**Hand-over after the visit to the county forestry fire stations**

The stations send crews on foot to small fires on steep ground, and the crew often arrives too late. They want an unmanned multirotor aircraft that flies ahead and drops dry-powder extinguisher balls on the seat of the fire. We would build about 60 a year.

What they need:

- It carries four of their stock balls, each up to 150 mm across and 1.3 kg (5.2 kg in all), and drops them one at a time. A loss of power must not release a ball. Crews load with the batteries unplugged.
- It hovers fully loaded for 18 minutes.
- Thrust is at least twice the take-off weight, for gusts and updraughts near a fire.
- Take-off mass is at most 50 kg, so that two people can lift it.
- It starts from a 3.5 m square mat. Between jobs it rides on a trailer floor 1.8 m square. One person gets it ready or packs it down without tools.
- It survives a touchdown at 0.5 m/s on rough ground with balls still aboard.
- The pilot sees live daylight and heat pictures, from the horizon to straight down.
- It works in drizzle and spray, to IP43.
- Their chargers serve 14-cell lithium packs, 51.8 V nominal, and they want to keep them.

The stations have hand tools and a bench but no machine shop, so whatever wears or breaks must come off with ordinary keys.

Our own shop is a small metalworking and printing shop. It has no carbon laminating, and it cannot mould plastic walls thicker than 4.5 mm. Each aircraft is put together by hand by a few fitters.

**Design reasoning**

**What the brief comes to in numbers**

1. **Weight.** The budget is 41 kg at take-off. Without carbon, I estimate that the parts will come nearer 45 kg. I therefore size hover for 444 N, which is 45 kg, and keep the limit of 50 kg in view.
2. **Landing.** I take 6 g at 0.5 m/s. That puts about 1,350 N on each of two landing loops.
3. **Energy.** Loaded hover takes about 5.7 kW. For 0.3 h that is 1.71 kWh. Two 14-cell packs of 20 Ah in parallel hold 2 × 20 × 51.8 = 2.07 kWh, so hover uses 83 %.

**Six rotors on a two-metre circle**

4. **Six 36-inch propellers.** Neighbouring shafts stand 1,000 mm apart and the discs measure 914 mm, which leaves 86 mm between tips. Two alternatives lose:
   - Four rotors of the same size have two thirds of the disc area. Hover power rises by √1.5 to about 7 kW, which empties the packs in 18 minutes.
   - Four rotors that fill the 3.5 m mat could measure 1.7 m and would need less power. Their inertia grows with about the fifth power of size, some twentyfold here, and rotor speed is all that steadies the aircraft.
5. **Direct drive.** Each rotor lifts 74 N at 2,400 rpm and 3.2 N m, against 4.5 N m rated. At 4,200 rpm it gives 226 N and needs 9.8 N m, against a 10 N m peak. That margin is thin, so full thrust is for short bursts. The shaft runs in two 6001 bearings, preloaded with 80 N by a wave spring.
6. **Bought blades.** Their roots are 12 mm thick, beyond what we can mould. At full speed each blade pulls 4.1 kN. A 10 mm steel post, held in the hub below and a bar above, shares this over two ends. The weaker end, 8 mm with an M5 thread in it, bears about 2,050 N / 30.6 mm² = 67 MPa in shear.

**Balls in front, batteries behind**

7. **Balance.** The packs are 108 mm high and the body is only 76 mm high inside, so they hang below. The four balls hang ahead of the rotors' centre and the packs behind it. Dropping every ball moves the centre of mass by about 5.2 × 198 / 45 = 23 mm. I estimate 17 mm ahead of the rotors' centre when loaded and 6 mm behind when empty.
8. **The body is a box.** Two 2.5 mm plates of 7075 sandwich six milled root blocks. The longest arm puts 226 N × 0.876 m = 198 N m on its block, or 2.6 kN in each plate. Two 4 mm dowels per face take that shear. The walls are 2 mm phenolic laminate.

**Arms that pack down without tools**

9. **Fold, not detach.** Detachable arms would break two power leads and a signal lead six times per trip. Folding arms keep them whole, with slack beside the joint.
10. **A screwed sleeve locks each fold.** The side arm loads its fold with 226 × 0.680 = 154 N m. On the 20 mm long hinge pin alone that would be a couple of at least 7.7 kN. The sleeve, on an M50 × 1.5 thread, splints both necks and seats on a slow cone. It comes free after seven turns by hand.
11. **Tubes.** The outer tube is 40 × 1.5 mm in 6061-T6. At the socket's mouth it bears 226 × 624 / 1,683 = 84 MPa, about a third of yield. The stubs are 50 × 2 mm.
12. **Stowage.** Front and side arms swing rearward into clips with rubber keepers. The rear arms fold last, forward over the side arms, past their highest point, and rest on a hardened stop pin.

**Holding a ball without power**

13. **One chute per ball.** Each chute has a 153 mm bore, a hinged gate and a latch. The ball's weight leaves 12.8 × 80 / 160 = 6.4 N on the latch finger, whose hub stands on the housing. The servo's shaft only helps to keep it from tipping. Turning it against friction takes about 0.03 N m of the servo's rated 0.7. A gate hung on a cord from the servo's arm would load the gears with the ball all the time.
14. **Loading and landing.** A thumb lever turns the latch with the packs unplugged. An open gate hangs 48 mm above the ground, and swings on if it meets something.

**Legs, camera and power**

15. **Landing loops** are bent 32 × 1.5 mm tube on a 633 mm track. The splay alone bends a leg with 675 N × 152 mm, or 98 MPa at its socket; the rake adds to that. A pillar between both plates spreads each leg's moment.
16. **The camera** is a bought three-axis unit. Its daylight and heat cameras sit side by side and look the same way. A heat camera set 46 degrees higher would miss the horizon while the other shows it, and could look no more than 44 degrees down. The unit's roll motor carries about 93 g. Even 30 mm off balance that is 0.027 N m, against 0.03. Tilt carries less, and pan has no weight to lift in level flight.
17. **Leads.** Each arm has two sleeved 10 AWG leads and a signal lead inside its tubes. A hovering rotor draws 18 A through a 45 A plug. Each kind of small plug has its own number of ways or pitch, so none fits at a wrong voltage. The power leads at the front left pod have two tight bends of 2.5 diameters. Before release their slack must be laid in a gentler twist that still lets the arm fold.

**Making 60 a year**

- Plates, walls, gates, camera bracket and battery tray: laser-cut, with bends where needed. The bracket and the tray are 5052, because it bends cold.
- Root blocks, motor mounts, controller cases, hubs and latches: milled.
- Fold halves, sleeves, motor parts, leg sockets and pillars: turned, some then milled.
- Stubs, arm tubes, masts and chutes: sawn tube, drilled in jigs where they have holes.
- Clips, controller trays, latch housings and ball stops: nylon powder printing, which needs no mould for 60 to 360 a year.
- Canopy: ASA sheet drawn over one tool, so its sides have 4 degrees of draft.
- Bought: stators, magnet rings, bearings, blades, controller boards, servos, camera, packs, radio and flight controller.

**Assembly and service**

1. Dowel the root blocks to the lower plate; add posts and walls.
2. Build motors and arms on the bench. Draw the leads through, then bond the stubs into their blocks.
3. Stand the leg pillars; hang the dispenser and battery tray.
4. Fit the distribution board, plug in, and close the upper plate.
5. Screw the landing loops on through both plates.
6. Fit hatch, camera, clips, canopy, masts and propellers; then the packs.

With the canopy off, the hatch opens over the board. Motors, blades and legs come off with hex keys. The bonded stubs and arm tubes do not, so a broken one is replaced with the fittings that are bonded to it.

**Check against the brief**

- Four balls of 150 mm, dropped singly: met, with 1.5 mm of room all round.
- Held without power: met, as the ball's weight presses the latch finger straight down and cannot turn it. Loaded unplugged: the lever is there; the thumb effort on a dead servo is to be tested.
- 18 minutes: to be tested; on paper it holds at 45 kg with 17 % in reserve.
- Twice the weight: met for gusts, in bursts only. It gives 6 × 226 / 444 = 3.1 for about 10 s. Longer bursts are held to 400 A, which lifts about 2.3 times.
- 50 kg: not yet shown. The 45 kg estimate leaves 5 kg, of which the new root blocks and camera bracket will take some; to be weighed.
- 3.5 m mat: met, 2.91 m over the tips.
- 1.8 m trailer floor: met, within about 1.5 by 1.65 m even with the blades straight. On the road only 4.5 N m of their own weight keeps the rear arms on their stops. Whether that is enough has to be worked out; if not, they need keepers too.
- No tools: met, as sleeves, keepers, straps and battery plugs all work by hand. One person: time and effort to be tested.
- Touchdown at 0.5 m/s: to be drop-tested, the legs above all. First the bending from the rake has to be worked out, also with one leg touching before the others.
- Camera view: met at the horizon by both cameras at once; missed straight down. The cameras tilt from 25 degrees up to 90 down, but there the front chute hides much of the rear half of both pictures. Before release we must hang the unit far enough ahead to see past the chute. That distance has to be worked out, and the longer bracket may shake more.
- IP43: missed at the motors. Their bases have 12 mm vent holes and an open notch for the leads, their bells have vent slots 2.5 mm high, and the 4 keeps out anything from 1 mm up. The holes and slots need fine screens, the notch a seal round the leads, and the bell a closer gap under it, with the cooling worked out afresh. The rest is to be tested. The canopy's skirt, seal and bungs keep spray off varnished boards, but the arms are not sealed.
- 51.8 V chargers: met, both packs have 14 cells in series.
- Repair with ordinary keys: met for motors, blades and legs; missed for the bonded stubs and arm tubes. Before release the root blocks must be changed to clamp the stubs with screws instead of glue, so that a whole arm comes off with a hex key. The blocks have only 5.8 mm of metal beside the tube, too little for a clamp screw, so they need a new shape. Whether the clamp holds 198 N m has to be worked out, and it will add some weight. Neither this change nor the camera's new place is in the model yet: it still has the bonded stubs, and the camera on its present bracket.

One trade-off remains. The chutes' ribs are separate bonded bars, which adds sixteen small joints that forming the wall would avoid.

design.py (build123d, millimetres) builds the pieces and their assembly, and ends with product, the parts list, where each made piece names the folder of its shop programs. Its other words: bodies: what moves as one, the first standing still; joins: how the copies of a body hold; joints: a tree, each at 0 in the pose drawn; stops: copies that meet at the end of a range; followers: pushed along until they touch; cables: drawn only; order: each copy with the way it comes from, and how far; show: about six seconds of the product at work; yearly: how many are made in a year; spec: the ratings, loads, sizes and flows of such a product; drives: what moves each axis; tools: tool points with their payload; balances: it walks, flies, swims or balances. Part 1 of 4:

FILE: design.py
"""Firefighting hexacopter with six folding arms, a gimbal camera and four chutes for extinguisher balls."""

import functools
import math
from collections import namedtuple

from build123d import *


# ---------------------------------------------------------------- threads and holes
PITCH = {3: 0.5, 4: 0.7, 5: 0.8, 6: 1.0, 8: 1.25}
CLEAR = {3: 3.4, 4: 4.5, 5: 5.5, 6: 6.6, 8: 9}
CLINCH_HOLE = {3: 4.2, 4: 5.4}
LEAD_IN = 0.5
EDGE_BREAK = 0.3  # on the cut edges of lower plate, carrier and chute that a hand meets
TAPPING_PILOT, RIVET_NUT_D = 2.3, 5
Drilled = namedtuple("Drilled", "at along d depth kind", defaults=["plain"])  # kind: plain, ream, tap or blind tap
X, Y, Z = Vector(1, 0, 0), Vector(0, 1, 0), Vector(0, 0, 1)
BOTH = (1, -1)
ON_BASE = (Align.CENTER, Align.CENTER, Align.MIN)


def corners(x, y):
    return [(a * x, b * y) for a in BOTH for b in BOTH]


def pairs(*points):
    return [(side * x, y) for x, y in points for side in BOTH]


def toward(angle):
    return Vector(math.cos(math.radians(angle)), math.sin(math.radians(angle)))


def tan(angle):
    return math.tan(math.radians(angle))


def aim(place, way):
    """The direction that `way` of a piece has at that place."""
    return (place * Pos(way)).position - place.position


def spot(place, *point):
    return (place * Pos(*point)).position


def facing(at, way):
    """A place at `at` whose z axis points along `way`."""
    return Plane(Vector(at), z_dir=Vector(way)).location


# ---------------------------------------------------------------- arms
MOTOR_CIRCLE, ARM_Z = 1000, 495
STUB_D, STUB_WALL, TUBE_D, TUBE_WALL = 50, 2, 40, 1.5
BOND_PLAY, CLAMP_PLAY = 0.4, 0.2  # drawn tube strays by 0.2
BUNG_T, BUNG_TIGHT, BUNG_SLIT = 4, 1, 0.6  # a slit rubber bung is slipped over the leads of each stub, which squeezes it shut
POWER_LEAD, SIGNAL_LEAD, LEAD_Y, LEAD_Z = 5.5, 3, -5.5, 3  # the sleeved leads of an arm; in the fold the thick ones lie far from the pin
# Root face (x, y), bearing of the motor, free length of the stub, roll of the fold pin about the arm, fold angle.
Station = namedtuple("Station", "root bearing stub roll fold")
STATIONS = {"front": Station((138, -338), -60, 113, 15, 142),
            "side": Station((150, -213), 0, 157, 6.5, 96),
            "rear": Station((138, 140), 60, 170, 150, 133)}
# A rear arm folds forward over the side arm. It is highest at 90 degrees, so its weight presses it on its stop past centre with 4.5 N m

# Fold joint: x along the arm, 0 at the split.
PIN_OFFSET, LUG_R, LUG_W, EAR_W, LUG_PLAY = 18, 6, 12, 20, 0.1  # knuckle under the sleeve
PIN_D, BUSH_D = 5, 7
NECK_R, FOLD_BORE_R, FOLD_LIMIT = PIN_OFFSET + LUG_R, 11, 142
FLARE_R, FLARE_L = 11.7, 2  # the cable way opens toward the round of the lug, over which the leads bend
RELIEF = LUG_R / tan((180 - FOLD_LIMIT) / 2)  # the lug's back meets the floor of the fork at the full fold
RELIEF_Y, EAR_RELIEF = 7, 7
STOP_PIN_D, STOP_PIN_L, LUG_FLAT, LUG_FLAT_L = 6, 22, 0.5, 12  # a pin across the fork ends the fold of a rear arm on a flat of the lug's back
STOP_PIN_X = (LUG_R - LUG_FLAT + STOP_PIN_D / 2) / toward(STATIONS["rear"].fold).Y
LOCK_D, LOCK_PITCH, LOCK_FROM, LOCK_TO = 50, 1.5, -22, -32  # thread M50 x 1.5
SEAL_D, SEAL_CORD, SEAL_GROOVE = 48, 1.5, 2.65  # O-ring 48 x 1.5
BAND_X, SPIGOT_L, SPIGOT_BORE_R, SPIGOT_SCREW = -39, 35, 19, 10  # spigot in the stub
CONE_FROM, CONE_TO = 19, 26  # the sleeve splints both necks, and wedges fast on this slow cone
SOCKET_R, SOCKET_FLOOR, SOCKET_END, TUBE_PIN_X, TUBE_PIN_D = 22.5, 21, 56, 42, 5
SLEEVE_FROM, SLEEVE_TO, SLEEVE_R, GRIP_R, GRIP_FROM, GRIP_TO = -36, 27, 26.6, 28, -28, 10
FLUTES, FLUTE_D, FLUTE_DEPTH, SLEEVE_TRAVEL = 16, 10, 1.3, 93
SPIGOT_R = STUB_D / 2 - STUB_WALL - BOND_PLAY / 2
SPIGOT_END = BAND_X - SPIGOT_L
TUBE_SEAT_R = (TUBE_D + BOND_PLAY) / 2
LOCK_R, LOCK_CORE_R, MOUTH_R, LIP_R = LOCK_D / 2, 24.2, 25.2, SOCKET_R + 0.1
LOCK_RELIEF_R, LOCK_RELIEF_W, LOCK_RELIEF_X = 25.2, 3, LOCK_FROM + 1
SPLINT_R, SPLINT_FROM, CONE_RUN = NECK_R + 0.05, LOCK_RELIEF_X + LOCK_RELIEF_W, (CONE_TO - CONE_FROM) / (NECK_R - SOCKET_R)
# Turned outlines, as (radius, place along the axis).
INNER_OUTSIDE = [(SPIGOT_R - LEAD_IN, SPIGOT_END), (SPIGOT_R, SPIGOT_END + LEAD_IN), (SPIGOT_R, BAND_X), (LOCK_R, BAND_X),
                 (LOCK_R, LOCK_FROM - 1), (NECK_R, LOCK_FROM), (NECK_R, LUG_R)]
INNER_INSIDE = [(SPIGOT_BORE_R + 1, SPIGOT_END), (SPIGOT_BORE_R, SPIGOT_END + 1), (SPIGOT_BORE_R, -30), (FOLD_BORE_R, -21),
                (FOLD_BORE_R, -FLARE_L), (FLARE_R, 0), (FLARE_R, LUG_R)]
OUTER_OUTSIDE = [(NECK_R, -LUG_R), (NECK_R, CONE_FROM), (SOCKET_R, CONE_TO), (SOCKET_R, SOCKET_END - LEAD_IN), (SOCKET_R - LEAD_IN, SOCKET_END)]
OUTER_INSIDE = [(FLARE_R, -LUG_R), (FLARE_R, 0), (FOLD_BORE_R, FLARE_L), (FOLD_BORE_R, SOCKET_FLOOR - 1), (FOLD_BORE_R + 1, SOCKET_FLOOR), (TUBE_SEAT_R, SOCKET_FLOOR),
                (TUBE_SEAT_R, SOCKET_END - LEAD_IN), (TUBE_SEAT_R + LEAD_IN, SOCKET_END)]
SLEEVE_OUTSIDE = [(SLEEVE_R - 0.3, SLEEVE_FROM), (SLEEVE_R, SLEEVE_FROM + 0.3), (SLEEVE_R, GRIP_FROM - 2), (GRIP_R, GRIP_FROM), (GRIP_R, GRIP_TO),
                  (SLEEVE_R, GRIP_TO + 2), (SLEEVE_R, SLEEVE_TO - 5), (NECK_R + 0.5, SLEEVE_TO)]
SLEEVE_INSIDE = [(MOUTH_R + 0.3, SLEEVE_FROM), (MOUTH_R, SLEEVE_FROM + 0.8), (MOUTH_R, LOCK_TO), (LOCK_CORE_R, LOCK_TO + 1),
                 (LOCK_CORE_R, SPLINT_FROM), (SPLINT_R, SPLINT_FROM + 1),
                 *[(radius, CONE_FROM + (NECK_R - radius) * CONE_RUN) for radius in (SPLINT_R, LIP_R)], (LIP_R, SLEEVE_TO)]

# Root block: x along the arm, 0 at its face.
BLOCK_W, BLOCK_H, BLOCK_FLANGE, BLOCK_L, BLOCK_RING_D, BLOCK_RIB_W, BLOCK_FILLET = 62, 76, 16, 36, 57, 16, 6
COLLAR_D, COLLAR_L, STUB_FLOOR, BLOCK_WAY_D = 56, 4, -34, 45  # seat and cable way
BLOCK_SEAT_D = STUB_D + BOND_PLAY
BLOCK_SCREWS, BLOCK_PIN_X = [(-8, 22), (-8, -22)], -25
BLOCK_DOWELS, DOWEL_D, DOWEL_L = [(-8, 11), (-8, -11)], 4, 10  # they pass 2.6 kN of shear into each plate at full thrust

# Arm clip: a half ring for the stowed arm on a saddle, shut by a rubber keeper whose toe is jammed in a groove.
CLIP_IN_R, CLIP_OUT_R, CLIP_W = 20.1, 27, 20
SADDLE_R, SADDLE_L, SADDLE_GAP, SADDLE_SCREW = 28.5, 68, 2, 44
KEEPER_AT, KEEPER_BOSS_R, KEEPER_W, KEEPER_R, KEEPER_END, KEEPER_OPEN, KEEPER_BACK = 70, 4, 8, (20.5, 25), -60, 100, 216
KEEPER_SQUEEZE, KEEPER_TOE, KEEPER_SOLE = 0.6, (9, 22), -24.7  # the groove holds about 20 N against 4 N from the stowed arm
KEEPER_PULL = (20, 20)  # length and rise of the tab by which finger and thumb draw the toe out
KEEPER_PIVOT = toward(KEEPER_AT) * (CLIP_OUT_R - 0.5)

# ---------------------------------------------------------------- drive pod: x along the arm, z up, 0 on the tube's axis under the motor
MOUNT_FROM, MOUNT_TO, MOUNT_W, MOUNT_FOOT, MOUNT_TOP, MOUNT_CHAMFER = -48, 30, 48, -31, 26, 9
MOUNT_SEAT_R = (TUBE_D + CLAMP_PLAY) / 2
PAD_T, PAD_EAR_R, MOTOR_SCREWS, PILOT_D, PILOT_L = 6, 5.5, corners(15, 28), 34, 2
NOSE_D, NOSE_TO, LAMP_SCREW_X, MOUNT_PIN_X = 46, 48, 41, -34
SLIT_W, SLIT_TO, PINCH_X, PINCH_Z, PINCH_SEAT, PINCH_BORE = 3, 14, (-38, -4), -25.5, 8, 8
BEARING_D, BEARING_OD, BEARING_W, BEARING_RING_D, RACEWAY = 12, 28, 8, 17.1, (2.5, 0.8)  # 6001
BEARING_Z = (MOUNT_TOP, 48)
RACE_SPACER = (BEARING_D + 0.2, 16, BEARING_Z[1] - BEARING_Z[0] - BEARING_W)  # bore, outside, length: it takes the shaft screw's pull past the balls
BASE_R, BASE_T, BASE_TOP, STATOR_BORE_R, STATOR_Z = 46, 5, BEARING_Z[1] + BEARING_W, 22, 37
BASE_VENT_D, BASE_VENT_R, BASE_VENTS, LEAD_NOTCH_W, LEAD_NOTCH_R = 12, 36, (0, 90, 270), 20, 27
STATOR_R, STATOR_H, STATOR_SLOTS, MAGNETS, AIR_GAP = 48, 16, 36, 42, 0.4  # size 9616
MAGNET_T, MAGNET_W = 1.2, 5  # grade N42SH; the rest of the ring is the iron that closes their flux
BELL_R, BELL_FOOT, BELL_EDGE, BELL_CEILING, BELL_TOP, RING_R, RING_Z, RING_H = 52, 33, 60, 61, 70, 51, 36, 18
VENTS, VENT_Z, VENT_H, VENT_CUTTER_D, VENT_DEPTH = 18, 55.5, 2.5, 20, 2.8
SHAFT_SEAT_D, SHAFT_HEAD_D, SHAFT_HEAD_Z, SHAFT_TOP, SHAFT_END, SHAFT_THREAD = 16, 20, BELL_TOP, BELL_TOP + 3, MOUNT_TOP + 0.3, 11
BASE_OUTSIDE = [(PILOT_D / 2 - 0.03 - LEAD_IN, MOUNT_TOP - PILOT_L), (PILOT_D / 2 - 0.03, MOUNT_TOP - PILOT_L + LEAD_IN), (PILOT_D / 2 - 0.03, MOUNT_TOP),
                (BASE_R - LEAD_IN, MOUNT_TOP), (BASE_R, MOUNT_TOP + LEAD_IN), (BASE_R, MOUNT_TOP + BASE_T), (STATOR_BORE_R + 3, MOUNT_TOP + BASE_T),
                (STATOR_BORE_R + 3, STATOR_Z), (STATOR_BORE_R - 0.02, STATOR_Z), (STATOR_BORE_R - 0.02, BASE_TOP - 1), (STATOR_BORE_R - 1, BASE_TOP)]
BEARING_SEAT_R, BEARING_STOP_R = BEARING_OD / 2 - 0.004, 12.5  # 28 K7
SLIDING_SEAT_R, PRELOAD_SPRING = BEARING_OD / 2 + 0.01, (22, BEARING_OD - 0.2, 2)  # 28 G7: the upper bearing floats on a wave spring
PRELOAD_Z = BEARING_Z[1] - PRELOAD_SPRING[2]
BASE_INSIDE = [(BEARING_SEAT_R + LEAD_IN, MOUNT_TOP - PILOT_L), (BEARING_SEAT_R, MOUNT_TOP - PILOT_L + LEAD_IN), (BEARING_SEAT_R, BEARING_Z[0] + BEARING_W),
               (BEARING_STOP_R, BEARING_Z[0] + BEARING_W), (BEARING_STOP_R, PRELOAD_Z), (SLIDING_SEAT_R, PRELOAD_Z), (SLIDING_SEAT_R, BASE_TOP - LEAD_IN),
               (SLIDING_SEAT_R + LEAD_IN, BASE_TOP)]
BELL_OUTSIDE = [(BELL_R, BELL_FOOT), (BELL_R, BELL_EDGE), (BELL_R - 3, BELL_EDGE + 3), (24, BELL_TOP)]
BELL_INSIDE = [(RING_R + 0.3, BELL_FOOT), (RING_R + 0.02, BELL_FOOT + 1), (RING_R + 0.02, RING_Z + RING_H), (RING_R - 0.8, RING_Z + RING_H), (RING_R - 0.8, BELL_CEILING - 2.5),
               (RING_R - 3.3, BELL_CEILING), (SHAFT_SEAT_D / 2, BELL_CEILING), (SHAFT_SEAT_D / 2, SHAFT_HEAD_Z - LEAD_IN), (SHAFT_SEAT_D / 2 + LEAD_IN, SHAFT_HEAD_Z)]
SHAFT_OUTSIDE = [(BEARING_D / 2 - LEAD_IN, SHAFT_END), (BEARING_D / 2 + 0.004, SHAFT_END + LEAD_IN), (BEARING_D / 2 + 0.004, BASE_TOP), (SHAFT_SEAT_D / 2 - 0.3, BASE_TOP),
                 (SHAFT_SEAT_D / 2 + 0.02, BASE_TOP + 1), (SHAFT_SEAT_D / 2 + 0.02, SHAFT_HEAD_Z), (SHAFT_HEAD_D / 2 - 0.03, SHAFT_HEAD_Z),
                 (SHAFT_HEAD_D / 2 - 0.03, SHAFT_TOP - LEAD_IN), (SHAFT_HEAD_D / 2 - 0.03 - LEAD_IN, SHAFT_TOP)]

# Blade hub: z from the bell's top.
PIVOT_R, ROOT_R, ROOT_T, WASHER_D, WASHER_T = 34, 17, 12, 28, 1
PIVOT_D, EYE_D, WAVE_SPRING = 10, 12, (10.5, 25, 1.5)  # the bushed blade turns on a post; a wave spring, 2.4 high when free, gives the friction
HUB_T, BAR_T, HUB_BLOCK, HUB_CORNER, HUB_SCREWS, HUB_PILOT_DEPTH = 5, 4, (30, 40), 4, corners(8, 14), 3.2
HUB_H = HUB_T + ROOT_T + 2 * WASHER_T + WAVE_SPRING[2]
BLADE_Z = BELL_TOP + HUB_T + WASHER_T + ROOT_T / 2
PIVOT_HEAD, PIVOT_TIP_D, PIVOT_TOP, PIVOT_THREAD = (12, 1), 8, HUB_H + BAR_T - 0.3, 9  # the post is pressed into the hub from below and enters the bar
PIVOT_OUTSIDE = [(PIVOT_HEAD[0] / 2 - 0.2, 0.1), (PIVOT_HEAD[0] / 2 - 0.2, PIVOT_HEAD[1]), (PIVOT_D / 2 + 0.015, PIVOT_HEAD[1]), (PIVOT_D / 2 + 0.015, HUB_T - LEAD_IN),
                 (PIVOT_D / 2 - 0.025, HUB_T), (PIVOT_D / 2 - 0.025, HUB_H - 0.3), (PIVOT_D / 2 - 0.3, HUB_H), (PIVOT_TIP_D / 2 - 0.02, HUB_H),
                 (PIVOT_TIP_D / 2 - 0.02, PIVOT_TOP - LEAD_IN), (PIVOT_TIP_D / 2 - LEAD_IN, PIVOT_TOP)]
# Blade sections: distance from the pivot, leading edge, trailing edge, pitch angle, thickness, fullness (1 an aerofoil, 4 an oval).
# A rotor lifts 74 N at 2,400 rpm and 3.2 N m, and 227 N at 4,200 rpm and 9.8 N m; each blade then pulls 4.1 kN.
# Its neck then bears 40 MPa and its eye 50, of 150 that break it; in hover 18 and 16. Even hot, it is free of flutter to 5,100 rpm.
NECK_HALF = 14
BLADE_ROWS = [(6, NECK_HALF, -NECK_HALF, 0, 11, 4), (24, NECK_HALF, -NECK_HALF, 0, 11.6, 4), (44, 18, -26, 14, 11, 2), (66, 22, -38, 20, 9.5, 1), (95, 24, -44, 21, 8.2, 1),
              (135, 24, -43, 20, 7.2, 1), (185, 21, -35, 17, 6.2, 1), (245, 18, -27, 14, 5, 1), (315, 15, -22, 12, 3.6, 1), (380, 12, -18, 10, 2.4, 1),
              (410, 7, -15, 9, 2, 1), (423, 1, -12, 9, 1.7, 1)]
BLADE_EDGE = 0.8

# Speed controller
ESC_FROM, ESC_TO, ESC_W, ESC_FOOT, ESC_CEILING, ESC_TOP, ESC_WALL, ESC_CORNER, ESC_CHAMFER = -172, -70, 54, 26, 39, 48, 3, 4, 5
ESC_CLAMP_X, ESC_CLAMP_L, ESC_SEAT_Z, ESC_WAY_D, ESC_BOSS_R = -126, 50, -8, 20, 4
LINER_WALL, LINER_FOOT = 1.6, 15  # a rounded collar of the tray lines the hole in the tube
ESC_SCREWS = [(ESC_CLAMP_X + x, y) for x, y in corners(18, 24)]
ESC_SLOT_W, ESC_SLOT_DEPTH, ESC_ROOM_R, ESC_THREAD = 3, 6, 6, 7.5
ESC_SLOTS = [ESC_FROM + 5 + 5 * k for k in range(9)] + [ESC_TO - 6, ESC_TO - 12]
PHASE_Z, PHASE_Y, PHASE_LEAD, PHASE_NOTCH, BOOT_TO = 29, (-5, 0, 5), 4, (18, 6), -56

# ---------------------------------------------------------------- body
PLATE_T, WALL_T, WALL_IN, TAB_W, TAB_PLAY = 2.5, 2, 3, 20, 0.2
BODY_X, BODY_FRONT, BODY_REAR = 167, -357, 156
FLOOR_Z, DECK_Z = ARM_Z - BLOCK_H / 2, ARM_Z + BLOCK_H / 2  # the inner faces of the plates
BELLY_Z, ROOF_Z = FLOOR_Z - PLATE_T, DECK_Z + PLATE_T
END_WALL_HALF, SIDE_WALL_SPAN, END_TABS, SIDE_TABS = 108, (-317, 118), (-65, 65), (-262, -150, -40, 35)
WALL_X, WALL_FRONT, WALL_REAR = BODY_X - WALL_IN, BODY_FRONT + WALL_IN, BODY_REAR - WALL_IN
POST_D, POST_THREAD, POSTS = 8, 11, pairs((40, -335), (143, -70), (143, 10))
HATCH_Y, HATCH, HATCH_LAP, HATCH_SLOT, HATCH_SLOT_Y = -85, (210, 230), 15, (170, 16), -150
HATCH_SCREWS = [(x, HATCH_Y + y) for x, y in corners(HATCH[0] / 2 - 7, HATCH[1] / 2 - 7)]
ROOF_WINDOWS, KEY_HOLE_D = [(0, -280, 150, 60), (0, 92, 150, 75)], 9  # key holes lie over the screws of tray and dispenser
GROMMET_D, WIRE_D, CANOPY_SEAL_T, CANOPY_SEAL_H, CANOPY_SEAL_Z = 10, 10, 2.4, 3, DECK_Z - 1.5  # the holes pass the plugs, and the grommets are split
LUG_SIDE, LUG_L, LUG_Y = 12, 18, (-250, -133, 60)  # canopy lugs
BOARD_Y, BOARD, BOARD_CORNER, BOARD_T, BOARD_POST = -85, (150, 130), 3, 2, 10  # distribution board
BOARD_Z = BELLY_Z + BOARD_POST
BOARD_SCREWS, BOARD_BARE_D = corners(68, 32), 8  # all layers are bare of copper round each screw
POWER_X, POWER_PIN, POWER_HOLE, POWER_SETBACK = (22, 58), 10.9, 3.8, 16  # XT90 sockets: their pins stand this far behind the board's edge
ARM_SOCKETS = [(POWER_X[0], -1), (POWER_X[1], -1), (POWER_X[1], 1), (-POWER_X[1], 1), (-POWER_X[1], -1), (-POWER_X[0], -1)]
PACK_TERMINALS = pairs((33, 53), (12, 53))  # M6 screw terminals: plus outside, minus inside
TERMINAL_PITCH, TERMINAL_ROWS, TERMINAL_HOLE = 2.54, 6, 1.5
ARM_SIGNALS = [(22, -36), (50, -36), (50, 36), (-50, 36), (-50, -36), (-22, -36)]
SERVO_SIGNALS = [(-7, -36), (66, 8), (-66, 8), (-7, 36)]
SENSOR_SIGNALS = pairs((33, 36))
CAMERA_SIGNAL, RADIO_SUPPLY, RIBBON_AT = (7, -36), (66, -12), (0, -24)
# Each kind of lead has a plug of its own, so that none fits where it would meet another voltage
Series = namedtuple("Series", "name pitch depth header height")  # height: with the plug in its header
Plug = namedtuple("Plug", "series ways")
XH, PH = Series("XH", 2.5, 5.8, 7, 10), Series("PH", 2, 4.5, 6, 8)  # JST
RADIO_PLUG, SERVO_PLUG, ARM_PLUG, CAMERA_PLUG, RIBBON_PLUG, SENSOR_PLUG = Plug(XH, 2), Plug(XH, 3), Plug(XH, 4), Plug(XH, 5), Plug(XH, 20), Plug(PH, 3)
PACK_LEAD, SENSOR, SENSOR_Y, SENSOR_WINDOW_D, SENSOR_SCREW, SENSOR_THREAD = 8.5, (28, 14, 37), 22, 17, 9, 7  # a Hall sensor round each plus lead
WHIPS, WHIP_D, WHIP_L = pairs((140, -30)), 9, 105  # the radio's aerials hang under the belly
PILOT_AT, PILOT, PILOT_PAD, RADIO_AT, RADIO = (0, -60), (46, 94, 22), 3, (65, -55), (46, 70, 18)  # flight controller and radio
INLET_X, INLET, INLET_SCREW, SWITCH_D = 54, (30, 15), 21, 10  # battery sockets and safety button in the rear wall

CANOPY_RIM, CANOPY_TOP, CANOPY_CREST, CANOPY_T, CANOPY_GAP, CANOPY_DRAFT = 528, 603, -100, 2, 4, 4
CROWN_R, CANOPY_KNEE, CANOPY_FILLET = (540, 1100), 537, 9
NOSE_LEAN, CHEEK_LEAN, SHOULDER_LEAN, SHOULDER_Z = 16, 43, 22, 549
SCALLOP_LEAN, SCALLOP_END_LEAN, SCALLOP_FADE, SCALLOP_Y, SCALLOP_Z = 44, 25, 2, -148, 550
TAIL_HALF, TAIL_Y, TAIL_END, TAIL_Z, TAIL_SLOPE, TAIL_LEAN = 58, 20, 145, 590, 4, 50

MAST_X, MAST_Y, MAST_D, MAST_WALL, MAST_FROM, MAST_TO = 200, -92, 8, 1.5, 505, 572
MAST_FOOT_Z, MAST_SCREW, MAST_WIRE_Z, PUCK_D, PUCK_H, PUCK_SEAT, AERIAL_D, AERIAL_TOP = 511, 10, 486, 44, 12, 5, 20, 635

GIMBAL_Y, GIMBAL_Z, HEAD_R, HEAD_HALF, YOKE_R = -412, 478, 31, 25, (32.5, 36.5)
GIMBAL_MOTOR_D, GIMBAL_MOTOR_L, GIMBAL_GAP, PAN_Z = 26, 5, 0.3, 520.5  # the pan arm has 3 mm to sway under the dampers
BRACKET_T, BRACKET_R, BRACKET_W, BRACKET_Z, BRACKET_FOOT, BRACKET_FORK = 1.5, 1.5, 82, 525, 502, 36
DAMPERS, DAMPER_NECK, DAMPER_H = corners(27, 17), 6, 10
BRACKET_SCREWS, CAMERA_WIRE = pairs((30, 510)), (52, 508)
BRACKET_TIP, FORK_L, FORK_R = GIMBAL_Y - 25, 60, 5

LEG_D, LEG_WALL, LEG_BEND_R, LEG_X, LEG_Y, LEG_SPLAY, LEG_RAKE, KNEE_H, KNEE_TURN = 32, 1.5, 100, 148, (-289, 88), 21, 36, 165, 48
FOOT_D, FOOT_FLOOR, FOOT_L, FOOT_BOLT = 40, 21, 56, 42  # leg socket, along the leg from the plate
FOOT_SCREW, FOOT_THREAD = (4, -1.5), 17  # M8: outward, and the way the leg leans
PILLAR_D, PILLAR_PILOT = 20, (13, 2)  # the leg's screw clamps it between both plates, into which it leads the leg's moment
LEG_WASHER = (8.4, 21, 4)  # DIN 7349: it bridges the pilot's hole in the upper plate
LEG_H = (BELLY_Z - LEG_D / 2) / toward(LEG_SPLAY).X
LEG_LEAN = math.degrees(math.acos(toward(LEG_SPLAY).X * toward(LEG_RAKE).X))

# ---------------------------------------------------------------- dispenser: z from the mouth of a chute
CHUTES = [(0, -306), (123, -198), (-123, -198), (0, -90)]
MOUTH_Z, CHUTE_D, CHUTE_WALL, CHUTE_L, BALL_D = 218, 155, 1, 215, 150  # the ball, 3 smaller than the bore
CHUTE_R, CHUTE_SEAT_R = CHUTE_D / 2, (CHUTE_D + BOND_PLAY) / 2
RIM_R, RIM_H, CROWN_RING_R, CROWN_RING_T, CROWN_RING_SKIRT = CHUTE_R + 3.5, 14, CHUTE_R + 2, 5, 6
CROWN_RING_BORE_R, RING_SCREW_R = CHUTE_R - 12, CHUTE_R - 6.5
RIB, RIB_ANGLES = (3, 5, CHUTE_L - CROWN_RING_SKIRT - RIM_H - 1), (45, 135, 225, 315)
RING_SCREW_ANGLES = (90, 210, 330)
CARRIER_Z = MOUTH_Z + CHUTE_L + CROWN_RING_T
SPACER_D, SPACER_WALL, SPACER_L, SPACERS, CARRIER_WINDOW_D = 10, 2.5, BELLY_Z - CARRIER_Z - PLATE_T, pairs((45, -286), (123, -146), (86, -90)), 84
CARRIER_EAR_R = 11
RIM_SCREW_Z, RIM_SCREW_ANGLES = 5, (-90, 80, 100)  # one for the gate's strip, two for the latch's housing
RIM_OUTSIDE = [(RIM_R - 1, 0), (RIM_R, 1), (RIM_R, RIM_H - 5), (CHUTE_R + 1, RIM_H)]
RIM_INSIDE = [(CHUTE_SEAT_R, 0), (CHUTE_SEAT_R, RIM_H)]
CROWN_RING_OUTSIDE = [(CROWN_RING_R, -CROWN_RING_SKIRT), (CROWN_RING_R, CROWN_RING_T - LEAD_IN), (CROWN_RING_R - LEAD_IN, CROWN_RING_T)]
CROWN_RING_INSIDE = [(CHUTE_SEAT_R + LEAD_IN, -CROWN_RING_SKIRT), (CHUTE_SEAT_R, LEAD_IN - CROWN_RING_SKIRT), (CHUTE_SEAT_R, 0), (CROWN_RING_BORE_R, 0), (CROWN_RING_BORE_R, CROWN_RING_T)]
STRIP_W, STRIP_TOP, STRIP_FACE, SPINE_FACE = 19, 162, CHUTE_R + 6, RIM_R
GATE_Y, GATE_Z, GATE_T, GATE_W, GATE_FORK_W, GATE_PIN_D, GATE_TIP = -CHUTE_R - 3, -5.5, 6, 12, 27, 3, CHUTE_R + 6  # gate and latch
GATE_OPEN, GATE_SWING = 90, 135  # an open gate hangs free, and gives way fore and aft to what it meets on landing
GATE_SLOT, GATE_LIFT, STRIP_FOOT, HEEL_T, HEEL_L, BAR_FACE = 5.5, 1, RIM_R + 6, 4, 8, RIM_R + 4  # a hand lifts the gate clear of the latch
LATCH_Y, LATCH_HUB_D, LATCH_JOURNAL_D, LATCH_JOURNAL_L, LATCH_REACH, LATCH_T, LATCH_TOP, LATCH_TURN = CHUTE_R + 14, 12, 8, 5, 16, 4, 11, 90
THUMB_REACH, THUMB_ANGLE, THUMB_SLOT = 30, 30, -17  # a lever by which a thumb turns the latch and its dead servo
LATCH_Z = GATE_Z - GATE_T / 2 - LATCH_T
SERVO, SERVO_Z, SERVO_EAR_Z, SERVO_EAR_T, SERVO_AXIS, SPLINE_D, SPLINE_L = (40, 20, 38), 12, 20, 2.5, 10, 5.9, 4  # standard servo, holes 48 x 10
SERVO_SCREWS = [(SERVO_AXIS + x, LATCH_Y + y) for x, y in corners(24, 5)]
SERVO_WIRE_X, LATCH_SOCKET = -5, (SPLINE_D - 0.09, SPLINE_L - (SERVO_Z - LATCH_TOP))
BALL_Z = GATE_Z + GATE_T / 2 + BALL_D / 2
BALL_ROOM, STOP_W, STOP_H, STOP_LEG = 4, 12, 10, (11, 18)  # a flat bridge over the ball takes the screws of strip and housing
STOP_Z = BALL_Z + BALL_D / 2 + BALL_ROOM
STRIP_BOLT_Z = STOP_Z + STOP_H / 2
SPINE_BOLTS = (STRIP_BOLT_Z - STOP_LEG[1], STRIP_BOLT_Z)

# ---------------------------------------------------------------- batteries
PACK, PACK_Y, PACK_PAD = (106, 234, 108), 165, 2  # so far back that the centre of mass stays within 20 of the axis, loaded or empty
TRAY_T, TRAY_R, TRAY_HALF, TRAY_Z, TRAY_FLANGE, TRAY_LIP = 2, 2, 110, 318, 22, 12  # a pack that is lifted over the lip passes under the slackened straps
TRAY_FROM, TRAY_FLANGE_TO, TRAY_TO, TRAY_TAIL_Z, TRAY_LIP_HALF = PACK_Y - 115, BODY_REAR, PACK_Y + 115, 375, 90
TRAY_SCREWS, STRAP_Y, STRAP_W, STRAP_T = pairs((98, 61), (98, 103), (98, 134), (98, 146)), (100, 225), 25, 1.5
TRAY_NOTCH, TRAY_WINDOW_R, TRAY_SLOT = 8, 10, (70, 30)
TRAY_WINDOW, TRAY_SLOTS = (STRAP_Y[0], 404, 66, 78), pairs(*[(52, PACK_Y + y) for y in (-90, 0, 90)])
PACK_Z = TRAY_Z + TRAY_T + PACK_PAD
SIDE_PAD, LIP_PAD = (220, 28), (170, 6)  # foam between the packs and all metal


class Arm:
    """The frames of one arm: at its root block, at its fold, under its motor and on its blade hub."""

    def __init__(self, kind, hand, blade_angle):
        station = STATIONS[kind]
        self.kind, self.hand, self.stub, self.fold_angle = kind, hand, station.stub, station.fold
        self.name = f"{kind} {'right' if hand > 0 else 'left'}"
        self.roll = station.roll if hand > 0 else 180 - station.roll
        root = Vector(hand * station.root[0], station.root[1], ARM_Z)
        motor = toward(station.bearing) * MOTOR_CIRCLE
        reach = Vector(hand * motor.X, motor.Y, ARM_Z) - root
        self.heading, self.length, self.split = math.degrees(math.atan2(reach.Y, reach.X)), reach.length, station.stub - BAND_X
        self.blade_angle = blade_angle
        self.anticlockwise = (kind == "side") == (hand > 0)
        self.root = Pos(root) * Rot(0, 0, self.heading)
        self.fold = self.root * Pos(self.split, 0, 0) * Rot(self.roll, 0, 0)
        self.pod = self.root * Pos(self.length, 0, 0)
        self.rotor = self.pod * Rot(0, 0, blade_angle - self.heading)
        self.blades = [self.rotor * Rot(0, 0, turn) * Pos(PIVOT_R, 0, BLADE_Z) for turn in (0, 180)]
        self.stowed = self.fold * Pos(0, PIN_OFFSET, 0) * Rot(0, 0, station.fold) * Pos(0, -PIN_OFFSET, 0)


ARMS = [Arm("front", 1, 25), Arm("side", 1, 98), Arm("rear", 1, -41), Arm("rear", -1, 16), Arm("side", -1, 78), Arm("front", -1, -41)]
ARM = {arm.name: arm for arm in ARMS}
REAR_ARMS = [arm for arm in ARMS if arm.kind == "rear"]
CLIPS = [(ARM[f"{host} {hand}"], ARM[f"{guest} {hand}"]) for host, guest in (("side", "front"), ("rear", "side")) for hand in ("right", "left")]


def clip_frame(host, guest):
    """Where the stowed guest arm crosses the host's stub, in the host's root frame: x out of the clip's mouth, y up."""
    stowed = host.root.inverse() * guest.stowed
    along, up, mouth = aim(stowed, X), aim(stowed, Z) * guest.hand, -aim(stowed, Y)
    centre = stowed.position - along * (stowed.position.Y / along.Y)
    return Plane(centre, x_dir=mouth, z_dir=mouth.cross(up)).location


def body_outline(grow=0):
    """The plan of the body: a rectangle whose corners are cut along the faces of the root blocks."""
    half = []
    for kind, end in (("front", BODY_FRONT - grow), ("rear", BODY_REAR + grow)):
        arm = ARM[f"{kind} right"]
        normal = toward(arm.heading)
        reach = normal.dot(arm.root.position) + grow
        cut = [((reach - normal.Y * end) / normal.X, end), (BODY_X + grow, (reach - normal.X * (BODY_X + grow)) / normal.Y)]
        half += cut if kind == "front" else cut[::-1]
    return half + [(-x, y) for x, y in half[::-1]]


def leg_plane(side):
    """The plane of a landing loop: x runs rearward along the skid, y up the legs."""
    up = Vector(-side * toward(LEG_SPLAY).Y, 0, toward(LEG_SPLAY).X)
    return Plane(Vector(side * LEG_X, 0, BELLY_Z) - up * LEG_H, x_dir=Y, z_dir=Y.cross(up))


def foot_frame(side, end):
    """A leg socket's place: z up the leg, y the way it leans; end is -1 at the front."""
    plane = leg_plane(side)
    up = plane.y_dir * toward(LEG_RAKE).X - Y * (end * toward(LEG_RAKE).Y)
    return Plane((side * LEG_X, LEG_Y[end > 0], BELLY_Z), x_dir=Z.cross(up), z_dir=up).location


FEET = [(1, -1), (-1, 1), (1, 1), (-1, -1)]
FOOT_TOP = Rot(-LEG_LEAN, 0, 0)
KNEE_Y = LEG_Y[0] - (LEG_H - KNEE_H) * tan(LEG_RAKE)
LEG_INSET = toward(90 - LEG_RAKE) * FOOT_FLOOR
LEG_PATH = [(LEG_Y[0] - LEG_INSET.X, LEG_H - LEG_INSET.Y), (KNEE_Y, KNEE_H), (KNEE_Y + KNEE_H / tan(KNEE_TURN), 0),
            (LEG_Y[1] + LEG_H * tan(LEG_RAKE), 0), (LEG_Y[1] + LEG_INSET.X, LEG_H - LEG_INSET.Y)]


# ================================================================ features that several pieces share
def turned(outside, inside=None, axis=Axis.Z):
    """Revolves the outline between an outer and an inner contour."""
    points = outside + (inside[::-1] if inside else [(0, outside[-1][1]), (0, outside[0][1])])
    with BuildSketch(Plane.XZ) as half:
        Polygon(*[(a, r) if axis == Axis.X else (r, a) for r, a in points], align=None)
    revolve(half.sketch, axis)


def rod(at, along, d, length, mode=Mode.ADD):
    with Locations(facing(at, along)):
        Cylinder(d / 2, length, align=ON_BASE, mode=mode)


def slab(x, y, z, mode=Mode.ADD):
    """A box between two values of x, y and z."""
    with Locations(tuple(sum(span) / 2 for span in (x, y, z))):
        Box(*[abs(b - a) for a, b in (x, y, z)], mode=mode)


def about(size, middle=0):
    return middle - size / 2, middle + size / 2


def drill(holes):
    """Cuts holes; a blind thread has its core hole three pitches deeper."""
    for hole in holes:
        rod(hole.at, hole.along, hole.d, hole.depth, Mode.SUBTRACT)
        if hole.kind == "blind tap":
            rod(hole.at, hole.along, round(hole.d - PITCH[hole.d], 1), hole.depth + 3 * PITCH[hole.d], Mode.SUBTRACT)


def cut_circles(points, d):
    with Locations(*points):
        Circle(d / 2, mode=Mode.SUBTRACT)


def radial(x, way, radius, d, depth, kind="plain"):
    """A hole toward the x axis, from that radius."""
    return Drilled(X * x + way * radius, -way, d, depth, kind)


def plain_tube(d, wall, start, end, holes=(), along=X):
    with BuildPart() as tube:
        rod(along * start, along, d, end - start)
        rod(along * start, along, d - 2 * wall, end - start, Mode.SUBTRACT)
        drill(holes)
    return tube.part


# ================================================================ body
def wall_slots():
    with BuildSketch() as slots:
        with Locations(*[(x, y) for x in END_TABS for y in (WALL_FRONT + WALL_T / 2, WALL_REAR - WALL_T / 2)]):
            Rectangle(TAB_W + TAB_PLAY, WALL_T + TAB_PLAY)
        with Locations(*pairs(*[(WALL_X - WALL_T / 2, y) for y in SIDE_TABS])):
            Rectangle(WALL_T + TAB_PLAY, TAB_W + TAB_PLAY)
    return slots.sketch


def in_plan(points):
    return [(point.X, point.Y) for point in points]


ROOT_SCREWS = in_plan(spot(arm.root, x, y, 0) for arm in ARMS for x, y in BLOCK_SCREWS)
ROOT_PINS = in_plan(spot(arm.root, BLOCK_PIN_X, 0, 0) for arm in ARMS)
ROOT_DOWELS = in_plan(spot(arm.root, x, y, 0) for arm in ARMS for x, y in BLOCK_DOWELS)
PLATE_HOLES = [Drilled((x, y, PLATE_T), -Z, DOWEL_D + 0.1, PLATE_T) for x, y in ROOT_DOWELS]
LEG_SCREWS = in_plan(spot(foot_frame(side, end) * FOOT_TOP, side * end * FOOT_SCREW[0], FOOT_SCREW[1], 0) for side, end in FEET)
BOARD_POSTS = [(x, BOARD_Y + y) for x, y in BOARD_SCREWS]
SENSORS = [Pos(x, SENSOR_Y, FLOOR_Z) for x, _ in PACK_TERMINALS[:2]]
SENSOR_SCREWS = in_plan(spot(sensor, side * SENSOR_SCREW, 0, 0) for sensor in SENSORS for side in BOTH)
SERVO_WIRES = [(x + SERVO_WIRE_X, y + LATCH_Y) for x, y in CHUTES]
SKIRT_X = BODY_X + CANOPY_GAP - CANOPY_T / toward(CANOPY_DRAFT).X - (ROOF_Z + LUG_SIDE / 2 - CANOPY_RIM) * tan(CANOPY_DRAFT)
LUG_SCREW_X = 5 - LUG_L
LUG_SCREWS = pairs(*[(SKIRT_X + LUG_SCREW_X, y) for y in LUG_Y])
LUGS = [Pos(side * SKIRT_X, y, ROOF_Z + LUG_SIDE / 2) * Rot(0, 0, 90 - 90 * side) for y in LUG_Y for side in BOTH]
SKIRT_NORMAL = Vector(toward(CANOPY_DRAFT).X, 0, toward(CANOPY_DRAFT).Y)


def make_lower_plate():
    with BuildPart() as plate:
        with BuildSketch():
            Polygon(*body_outline(), align=None)
            add(wall_slots(), mode=Mode.SUBTRACT)
            cut_circles(ROOT_SCREWS + ROOT_PINS + POSTS + SPACERS + TRAY_SCREWS, CLEAR[4])
            cut_circles(LEG_SCREWS, PILLAR_PILOT[0])
            cut_circles(BOARD_POSTS, CLINCH_HOLE[3])
            cut_circles(SERVO_WIRES, GROMMET_D)
            cut_circles(WHIPS, SWITCH_D + 0.2)
            cut_circles(SENSOR_SCREWS, CLEAR[3])
        extrude(amount=PLATE_T)
        drill(PLATE_HOLES)
    return plate.part


def roof_outline(grow=0):
    """The plan of the body, with its corners rounded to clear the canopy's."""
    with BuildSketch() as outline:
        Polygon(*body_outline(grow), align=None)
        fillet(outline.vertices(), CANOPY_FILLET + grow)
    return outline.sketch


def make_upper_plate():
    with BuildPart() as plate:
        with BuildSketch():
            add(roof_outline())
            add(wall_slots(), mode=Mode.SUBTRACT)
            cut_circles(ROOT_SCREWS + ROOT_PINS + POSTS, CLEAR[4])
            cut_circles(LEG_SCREWS, PILLAR_PILOT[0])
            cut_circles(TRAY_SCREWS + [(x, y) for x, y in SPACERS if abs(x) > HATCH[0] / 2], KEY_HOLE_D)
            cut_circles(LUG_SCREWS, CLEAR[3])
            cut_circles(HATCH_SCREWS, CLINCH_HOLE[3])
            for x, y, width, length in [(0, HATCH_Y, HATCH[0] - 2 * HATCH_LAP, HATCH[1] - 2 * HATCH_LAP), *ROOF_WINDOWS]:
                with Locations((x, y)):
                    RectangleRounded(width, length, 20, mode=Mode.SUBTRACT)
        extrude(amount=PLATE_T)
        drill(PLATE_HOLES)
    return plate.part


def make_hatch():
    with BuildPart() as hatch:
        with BuildSketch():
            with Locations((0, HATCH_Y)):
                RectangleRounded(*HATCH, 7)
            cut_circles(HATCH_SCREWS, CLEAR[3])
            with Locations((0, HATCH_SLOT_Y)):
                SlotOverall(*HATCH_SLOT, mode=Mode.SUBTRACT)
        extrude(amount=WALL_T)
    return hatch.part


def wall_blank(span, tabs):
    """A wall as cut, x along it and y the height above the floor, with a tab above and below at each place."""
    with BuildSketch() as blank:
        with Locations((sum(span) / 2, ARM_Z)):
            Rectangle(span[1] - span[0], BLOCK_H)
        with Locations(*[(x, ARM_Z) for x in tabs]):
            Rectangle(TAB_W, BLOCK_H + 2 * PLATE_T - 1)
    return blank.sketch


def make_front_wall():
    with BuildPart() as wall:
        with BuildSketch():
            add(wall_blank(about(2 * END_WALL_HALF), END_TABS))
            cut_circles(BRACKET_SCREWS, CLEAR[3])
            cut_circles(pairs(CAMERA_WIRE), WIRE_D)
        extrude(amount=WALL_T)
    return wall.part


INLET_SCREWS = pairs(*[(INLET_X + x, ARM_Z) for x in (INLET_SCREW, -INLET_SCREW)])


def make_rear_wall():
    with BuildPart() as wall:
        with BuildSketch():
            add(wall_blank(about(2 * END_WALL_HALF), END_TABS))
            with Locations(*pairs((INLET_X, ARM_Z))):
                RectangleRounded(INLET[0] + 0.4, INLET[1] + 0.4, 3, mode=Mode.SUBTRACT)
            cut_circles(INLET_SCREWS, CLEAR[3])
            cut_circles([(0, ARM_Z)], SWITCH_D + 0.2)
        extrude(amount=WALL_T)
    return wall.part


def make_side_wall():
    arm = ARM["side right"]
    stub_y = arm.root.position.Y + (WALL_X - WALL_T / 2 - arm.root.position.X) * tan(arm.heading)
    with BuildPart() as wall:
        with BuildSketch():
            add(wall_blank(SIDE_WALL_SPAN, SIDE_TABS))
            with Locations((stub_y, ARM_Z)):
                SlotOverall(STUB_D + 3, STUB_D + 1, mode=Mode.SUBTRACT)
            cut_circles([(MAST_Y + side * MAST_SCREW, MAST_FOOT_Z) for side in BOTH], CLEAR[3])
            cut_circles([(MAST_Y, MAST_WIRE_Z)], WIRE_D)
        extrude(amount=WALL_T)
    return wall.part


BLOCK_HOLES = [hole for side in BOTH for hole in (
    *[Drilled((x, y, side * BLOCK_H / 2), Z * -side, 4, 10, "blind tap") for x, y in BLOCK_SCREWS],
    *[Drilled((x, y, side * BLOCK_H / 2), Z * -side, DOWEL_D - 0.02, BLOCK_H / 4, "ream") for x, y in BLOCK_DOWELS],
    radial(BLOCK_PIN_X, Z * side, BLOCK_H / 2, 4, (BLOCK_H - STUB_D) / 2 + 1, "tap"))]


def block_tail():
    """The light rear part of a root block: a ring with a rib to each plate."""
    with BuildSketch(Plane.YZ.offset(-BLOCK_L)) as tail:
        Circle(BLOCK_RING_D / 2)
        Rectangle(BLOCK_RIB_W, BLOCK_H)
        fillet([v for v in tail.vertices() if abs(abs(v.X) - BLOCK_RIB_W / 2) < 0.01 and abs(v.Y) < BLOCK_H / 2 - 1], BLOCK_FILLET)
    return tail.sketch


def make_root_block():
    with BuildPart() as block:
        slab((-BLOCK_FLANGE, 0), about(BLOCK_W), about(BLOCK_H))
        extrude(block_tail(), BLOCK_L - BLOCK_FLANGE, dir=X)
        rod((0, 0, 0), X, COLLAR_D, COLLAR_L)
        rod(X * STUB_FLOOR, X, BLOCK_SEAT_D, COLLAR_L - STUB_FLOOR, Mode.SUBTRACT)
        rod(X * -BLOCK_L, X, BLOCK_WAY_D, BLOCK_L, Mode.SUBTRACT)
        chamfer(block.faces().sort_by(Axis.X)[-1].inner_wires()[0].edges(), LEAD_IN)
        drill(BLOCK_HOLES)
    return block.part


POST_HOLES = [Drilled((0, 0, 0), Z, 4, POST_THREAD, "blind tap"), Drilled((0, 0, BLOCK_H), -Z, 4, POST_THREAD, "blind tap")]


def make_frame_post():
    with BuildPart() as post:
        Cylinder(POST_D / 2, BLOCK_H, align=ON_BASE)
        drill(POST_HOLES)
    return post.part


PILLAR_END = [(PILLAR_PILOT[0] / 2 - 0.1 - LEAD_IN, -PILLAR_PILOT[1]), (PILLAR_PILOT[0] / 2 - 0.1, LEAD_IN - PILLAR_PILOT[1]), (PILLAR_PILOT[0] / 2 - 0.1, 0), (PILLAR_D / 2, 0)]
PILLAR_OUTSIDE = PILLAR_END + [(radius, BLOCK_H - z) for radius, z in PILLAR_END[::-1]]
PILLAR_INSIDE = [(CLEAR[8] / 2, -PILLAR_PILOT[1]), (CLEAR[8] / 2, BLOCK_H + PILLAR_PILOT[1])]


def make_leg_pillar():
    with BuildPart() as pillar:
        turned(PILLAR_OUTSIDE, PILLAR_INSIDE)
    return pillar.part


def cut_beyond(point, heading, lean, inset):
    """Cuts a facet through the point; it faces that heading and leans back from upright."""
    normal = toward(heading) * toward(lean).X + Z * toward(lean).Y
    split(bisect_by=Plane(Vector(point) - normal * inset, z_dir=normal), keep=Keep.BOTTOM)


def scallop(side, inset):
    """The hollow in a rear shoulder of the canopy."""
    with BuildPart() as hollow:
        slab((side * 90, side * 220), (SCALLOP_Y - 60, BODY_REAR + 40), (SCALLOP_Z - 20, CANOPY_TOP + 20))
        edge = (side * (BODY_X + 2), SCALLOP_Y, SCALLOP_Z)
        cut_beyond(edge, 90 + (90 - SCALLOP_FADE) * side, -SCALLOP_LEAN, -inset)
        cut_beyond(edge, -90, -SCALLOP_END_LEAN, -inset)
        fillet(hollow.edges().sort_by_distance((side * 150, SCALLOP_Y - 10, SCALLOP_Z + 20))[0], CANOPY_FILLET + inset)
    return hollow.part


def canopy_tail(inset):
    """The raised wedge that grows out of the crown toward the rear."""
    with BuildPart() as tail:
        slab(about(4 * TAIL_HALF), (TAIL_Y - 30, BODY_REAR + 40), (SHOULDER_Z, CANOPY_TOP))
        cut_beyond((0, TAIL_Y, TAIL_Z), 90, 90 - TAIL_SLOPE, inset)
        for side in BOTH:
            cut_beyond((side * TAIL_HALF, TAIL_Y, TAIL_Z), 90 - 90 * side, TAIL_LEAN, inset)
        cut_beyond((0, TAIL_END, TAIL_Z), 90, 2 * CANOPY_DRAFT, inset)
        fillet([edge for edge in tail.edges() if edge.center().Z > SHOULDER_Z + 1 and edge.center().Y > TAIL_Y], CANOPY_FILLET - inset)
    return tail.part

def canopy_form(inset, below=0):
    """The solid that fills the canopy, so far inside its outer face, and so far on below its rim; a faceted core is grown by the radius of the edges."""
    foot, slope, core = CANOPY_RIM - 20, tan(CANOPY_DRAFT), CANOPY_FILLET
    knee = CANOPY_GAP - (CANOPY_KNEE - CANOPY_RIM) * slope
    with BuildPart() as form:
        with BuildSketch(Plane.XY.offset(foot)):
            Polygon(*body_outline(CANOPY_GAP - core / toward(CANOPY_DRAFT).X + (CANOPY_RIM - foot) * slope), align=None)
        extrude(amount=CANOPY_TOP - foot, taper=CANOPY_DRAFT)
        cut_beyond((0, BODY_FRONT - knee, CANOPY_KNEE), -90, NOSE_LEAN, core)
        for arm in (ARM["front right"], ARM["front left"]):
            cut_beyond(spot(arm.root, knee, 0, CANOPY_KNEE - ARM_Z), arm.heading, CHEEK_LEAN, core)
        for side in BOTH:
            cut_beyond((side * (BODY_X + CANOPY_GAP - (SHOULDER_Z - CANOPY_RIM) * slope), 0, SHOULDER_Z), 90 - 90 * side, SHOULDER_LEAN, core)
        with Locations(Plane((0, CANOPY_CREST, CANOPY_TOP - CROWN_R[1]), x_dir=-Z, z_dir=X)):
            Torus(CROWN_R[1] - CROWN_R[0], CROWN_R[0] - core, mode=Mode.INTERSECT)
        offset(amount=core - inset, kind=Kind.ARC)
        split(bisect_by=Plane.XY.offset(CANOPY_RIM - below), keep=Keep.TOP)
        add([scallop(side, inset) for side in BOTH], mode=Mode.SUBTRACT)
        add(canopy_tail(inset))
    return form.part


CANOPY_HOLES = [Drilled(spot(lug, SKIRT_NORMAL * CANOPY_T), aim(lug, -SKIRT_NORMAL), CLEAR[3], CANOPY_T + 1) for lug in LUGS]


def make_canopy():
    with BuildPart() as canopy:
        add(canopy_form(0))
        add(canopy_form(CANOPY_T, 1), mode=Mode.SUBTRACT)
        drill(CANOPY_HOLES)
    return canopy.part


LUG_HOLES = [Drilled((LUG_SCREW_X, 0, -LUG_SIDE / 2), Z, 3, LUG_SIDE, "tap"), Drilled(SKIRT_NORMAL * 0.2, -SKIRT_NORMAL, 3, 7.5, "blind tap")]


def make_canopy_lug():
    with BuildPart() as lug:
        slab((-LUG_L, 1), about(LUG_SIDE), about(LUG_SIDE))
        cut_beyond((0, 0, 0), 0, CANOPY_DRAFT, 0)
        drill(LUG_HOLES)
    return lug.part


def make_distribution_board():
    with BuildPart() as board:
        with BuildSketch():
            RectangleRounded(*BOARD, BOARD_CORNER)
            cut_circles(BOARD_SCREWS, 3.2)
            cut_circles([(x + side * POWER_PIN / 2, edge * (BOARD[1] / 2 - POWER_SETBACK)) for x, edge in ARM_SOCKETS for side in BOTH], POWER_HOLE)
            with Locations(*PACK_TERMINALS), GridLocations(TERMINAL_PITCH, TERMINAL_PITCH, TERMINAL_ROWS, TERMINAL_ROWS):
                Circle(TERMINAL_HOLE / 2, mode=Mode.SUBTRACT)
        extrude(amount=BOARD_T)
    return board.part


def make_mast_foot():
    reach, height = MAST_X - WALL_X, 2 * (MAST_FOOT_Z - MAST_FROM) + 6
    with BuildPart() as foot:
        with BuildSketch(Plane.XY.offset(-height / 2)):
            with Locations((5, 0)):
                Rectangle(10, 2 * MAST_SCREW + 9)
            with Locations((reach / 2, 0)):
                Rectangle(reach, 1.5 * MAST_D)
            with Locations((reach, 0)):
                Circle(MAST_D)
        extrude(amount=height)
        fillet(foot.edges().filter_by(Axis.Z).filter_by_position(Axis.X, 9, 11), 2)
        rod((reach, 0, MAST_FROM - MAST_FOOT_Z), Z, MAST_D + 0.2, height, Mode.SUBTRACT)
        rod((reach, 0, -height / 2), Z, MAST_D - 2 * MAST_WALL, height, Mode.SUBTRACT)
        drill([Drilled((0, side * MAST_SCREW, 0), X, TAPPING_PILOT, 10) for side in BOTH])
    return foot.part


def make_mast():
    return plain_tube(MAST_D, MAST_WALL, 0, MAST_TO - MAST_FROM, along=Z)


def make_camera_bracket():
    top, outer = BRACKET_Z + BRACKET_T, BRACKET_R + BRACKET_T
    with BuildPart() as bracket:
        with BuildSketch(Plane.YZ) as section:
            Polygon((WALL_FRONT, BRACKET_FOOT), (WALL_FRONT, top), (BRACKET_TIP, top), (BRACKET_TIP, BRACKET_Z),
                    (WALL_FRONT - BRACKET_T, BRACKET_Z), (WALL_FRONT - BRACKET_T, BRACKET_FOOT), align=None)
            fillet(section.vertices().sort_by_distance((WALL_FRONT, top))[0], outer)
            fillet(section.vertices().sort_by_distance((WALL_FRONT - BRACKET_T - 0.5, BRACKET_Z - 0.5))[0], BRACKET_R)
        extrude(amount=BRACKET_W / 2, both=True)
        with BuildSketch(Plane.XY.offset(BRACKET_Z)):
            with Locations((0, GIMBAL_Y - FORK_L / 2)):
                SlotCenterToCenter(FORK_L, BRACKET_FORK, rotation=90)
            with Locations(*[(x, GIMBAL_Y + y) for x, y in DAMPERS]):
                Circle(DAMPER_NECK / 2)
        extrude(amount=BRACKET_T, mode=Mode.SUBTRACT)
        fillet(bracket.edges().filter_by(Axis.Z).group_by(Axis.Y)[0], FORK_R)
        drill([Drilled((x, WALL_FRONT, z), -Y, CLEAR[3], BRACKET_T) for x, z in BRACKET_SCREWS])
    return bracket.part


# ================================================================ landing gear and battery tray
def make_landing_loop():
    bolt = toward(90 - LEG_RAKE) * (FOOT_BOLT - FOOT_FLOOR)
    with BuildPart() as loop:
        with BuildLine() as path:
            FilletPolyline(*LEG_PATH, radius=LEG_BEND_R)
        with BuildSketch(Plane(LEG_PATH[0], x_dir=Z, z_dir=Vector(LEG_PATH[1]) - Vector(LEG_PATH[0]))):
            Circle(LEG_D / 2)
            Circle(LEG_D / 2 - LEG_WALL, mode=Mode.SUBTRACT)
        sweep(path=path.wire())
        drill([Drilled((x + end * bolt.X, y - bolt.Y, LEG_D / 2), -Z, CLEAR[4], LEG_D) for (x, y), end in ((LEG_PATH[0], -1), (LEG_PATH[-1], 1))])
    return loop.part


FOOT_OUTSIDE = [(FOOT_D / 2 - 2, -FOOT_L), (FOOT_D / 2, 6 - FOOT_L), (FOOT_D / 2, FOOT_D / 2)]
FOOT_INSIDE = [(LEG_D / 2 + 0.1 + LEAD_IN, -FOOT_L), (LEG_D / 2 + 0.1, LEAD_IN - FOOT_L), (LEG_D / 2 + 0.1, -FOOT_FLOOR), (0, -FOOT_FLOOR), (0, FOOT_D / 2)]


def foot_holes(hand):
    """The thread in the slanted top, and the cross bolt's hole, square to the loop."""
    across = aim(foot_frame(1, hand).inverse(), leg_plane(1).z_dir)
    return [Drilled(spot(FOOT_TOP, hand * FOOT_SCREW[0], FOOT_SCREW[1], 0), aim(FOOT_TOP, -Z), 8, FOOT_THREAD, "blind tap"),
            Drilled(Z * -FOOT_BOLT + across * FOOT_D / 2, -across, CLEAR[4], FOOT_D)]


def leg_socket(hand):
    with BuildPart() as socket:
        turned(FOOT_OUTSIDE, FOOT_INSIDE)
        split(bisect_by=Plane(FOOT_TOP), keep=Keep.BOTTOM)
        drill(foot_holes(hand))
    return socket.part


def make_leg_socket_a():
    return leg_socket(-1)


def make_leg_socket_b():
    return leg_socket(1)


TRAY_SPAN = about(PACK[1] + 2 * (PACK_PAD + TRAY_T), PACK_Y)


def make_battery_tray():
    outer, inner = TRAY_R + TRAY_T, TRAY_R
    middle, height = (TRAY_Z + BELLY_Z) / 2, BELLY_Z - TRAY_Z
    with BuildPart() as tray:
        with BuildSketch(Plane.XZ.offset(-TRAY_FROM)):
            with Locations((0, middle)):
                RectangleRounded(2 * TRAY_HALF, height, outer)
                RectangleRounded(2 * (TRAY_HALF - TRAY_T), height - 2 * TRAY_T, inner, mode=Mode.SUBTRACT)
            with Locations((0, BELLY_Z)):
                Rectangle(2 * (TRAY_HALF - TRAY_FLANGE), 4 * TRAY_T, mode=Mode.SUBTRACT)
        extrude(amount=TRAY_FROM - TRAY_TO)
        with BuildSketch(Plane.YZ):  # the sides fall away behind the body, and have a window for the strap
            Polygon((TRAY_FLANGE_TO, BELLY_Z), (TRAY_FLANGE_TO, BELLY_Z - TRAY_NOTCH), (TRAY_TO, TRAY_TAIL_Z), (TRAY_TO, BELLY_Z), align=None)
            with Locations(TRAY_WINDOW[:2]):
                RectangleRounded(*TRAY_WINDOW[2:], TRAY_WINDOW_R)
        extrude(amount=TRAY_HALF, both=True, mode=Mode.SUBTRACT)
        with BuildSketch(Plane.YZ):  # a lip before and behind the batteries
            with Locations((PACK_Y, middle)):
                RectangleRounded(TRAY_SPAN[1] - TRAY_SPAN[0], height, outer)
                RectangleRounded(TRAY_SPAN[1] - TRAY_SPAN[0] - 2 * TRAY_T, height - 2 * TRAY_T, inner, mode=Mode.SUBTRACT)
            with Locations((PACK_Y, TRAY_Z)):
                Rectangle(2 * PACK[1], 2 * TRAY_LIP, mode=Mode.INTERSECT)
        extrude(amount=TRAY_LIP_HALF, both=True)
        with BuildSketch(Plane.XY.offset(TRAY_Z)):
            with Locations(*TRAY_SLOTS):
                SlotOverall(*TRAY_SLOT)
        extrude(amount=TRAY_T, mode=Mode.SUBTRACT)
        drill([Drilled((x, y, BELLY_Z), -Z, CLINCH_HOLE[4], TRAY_T) for x, y in TRAY_SCREWS])
    return tray.part


def foam_pad(length, width):
    with BuildPart() as pad:
        with BuildSketch():
            RectangleRounded(length, width, 2)
        extrude(amount=PACK_PAD)
    return pad.part


def make_battery_pad():
    return foam_pad(2 * PACK[0], PACK[1] - 10)


def make_side_pad():
    return foam_pad(*SIDE_PAD)


def make_lip_pad():
    return foam_pad(*LIP_PAD)


# ================================================================ arms
def stub_holes(arm):
    pin_side = aim(Rot(arm.roll, 0, 0), Y)
    holes = [radial(x, way * side, STUB_D / 2, 4.2, STUB_WALL + 1) for x, way in ((BLOCK_PIN_X, Z), (arm.stub - SPIGOT_SCREW, pin_side)) for side in BOTH]
    return holes + [radial(arm.stub - SADDLE_SCREW, Y * side, STUB_D / 2, RIVET_NUT_D, STUB_WALL + 1) for side in BOTH if arm.kind != "front"]


def stub(name):
    return plain_tube(STUB_D, STUB_WALL, STUB_FLOOR, ARM[name].stub, stub_holes(ARM[name]))
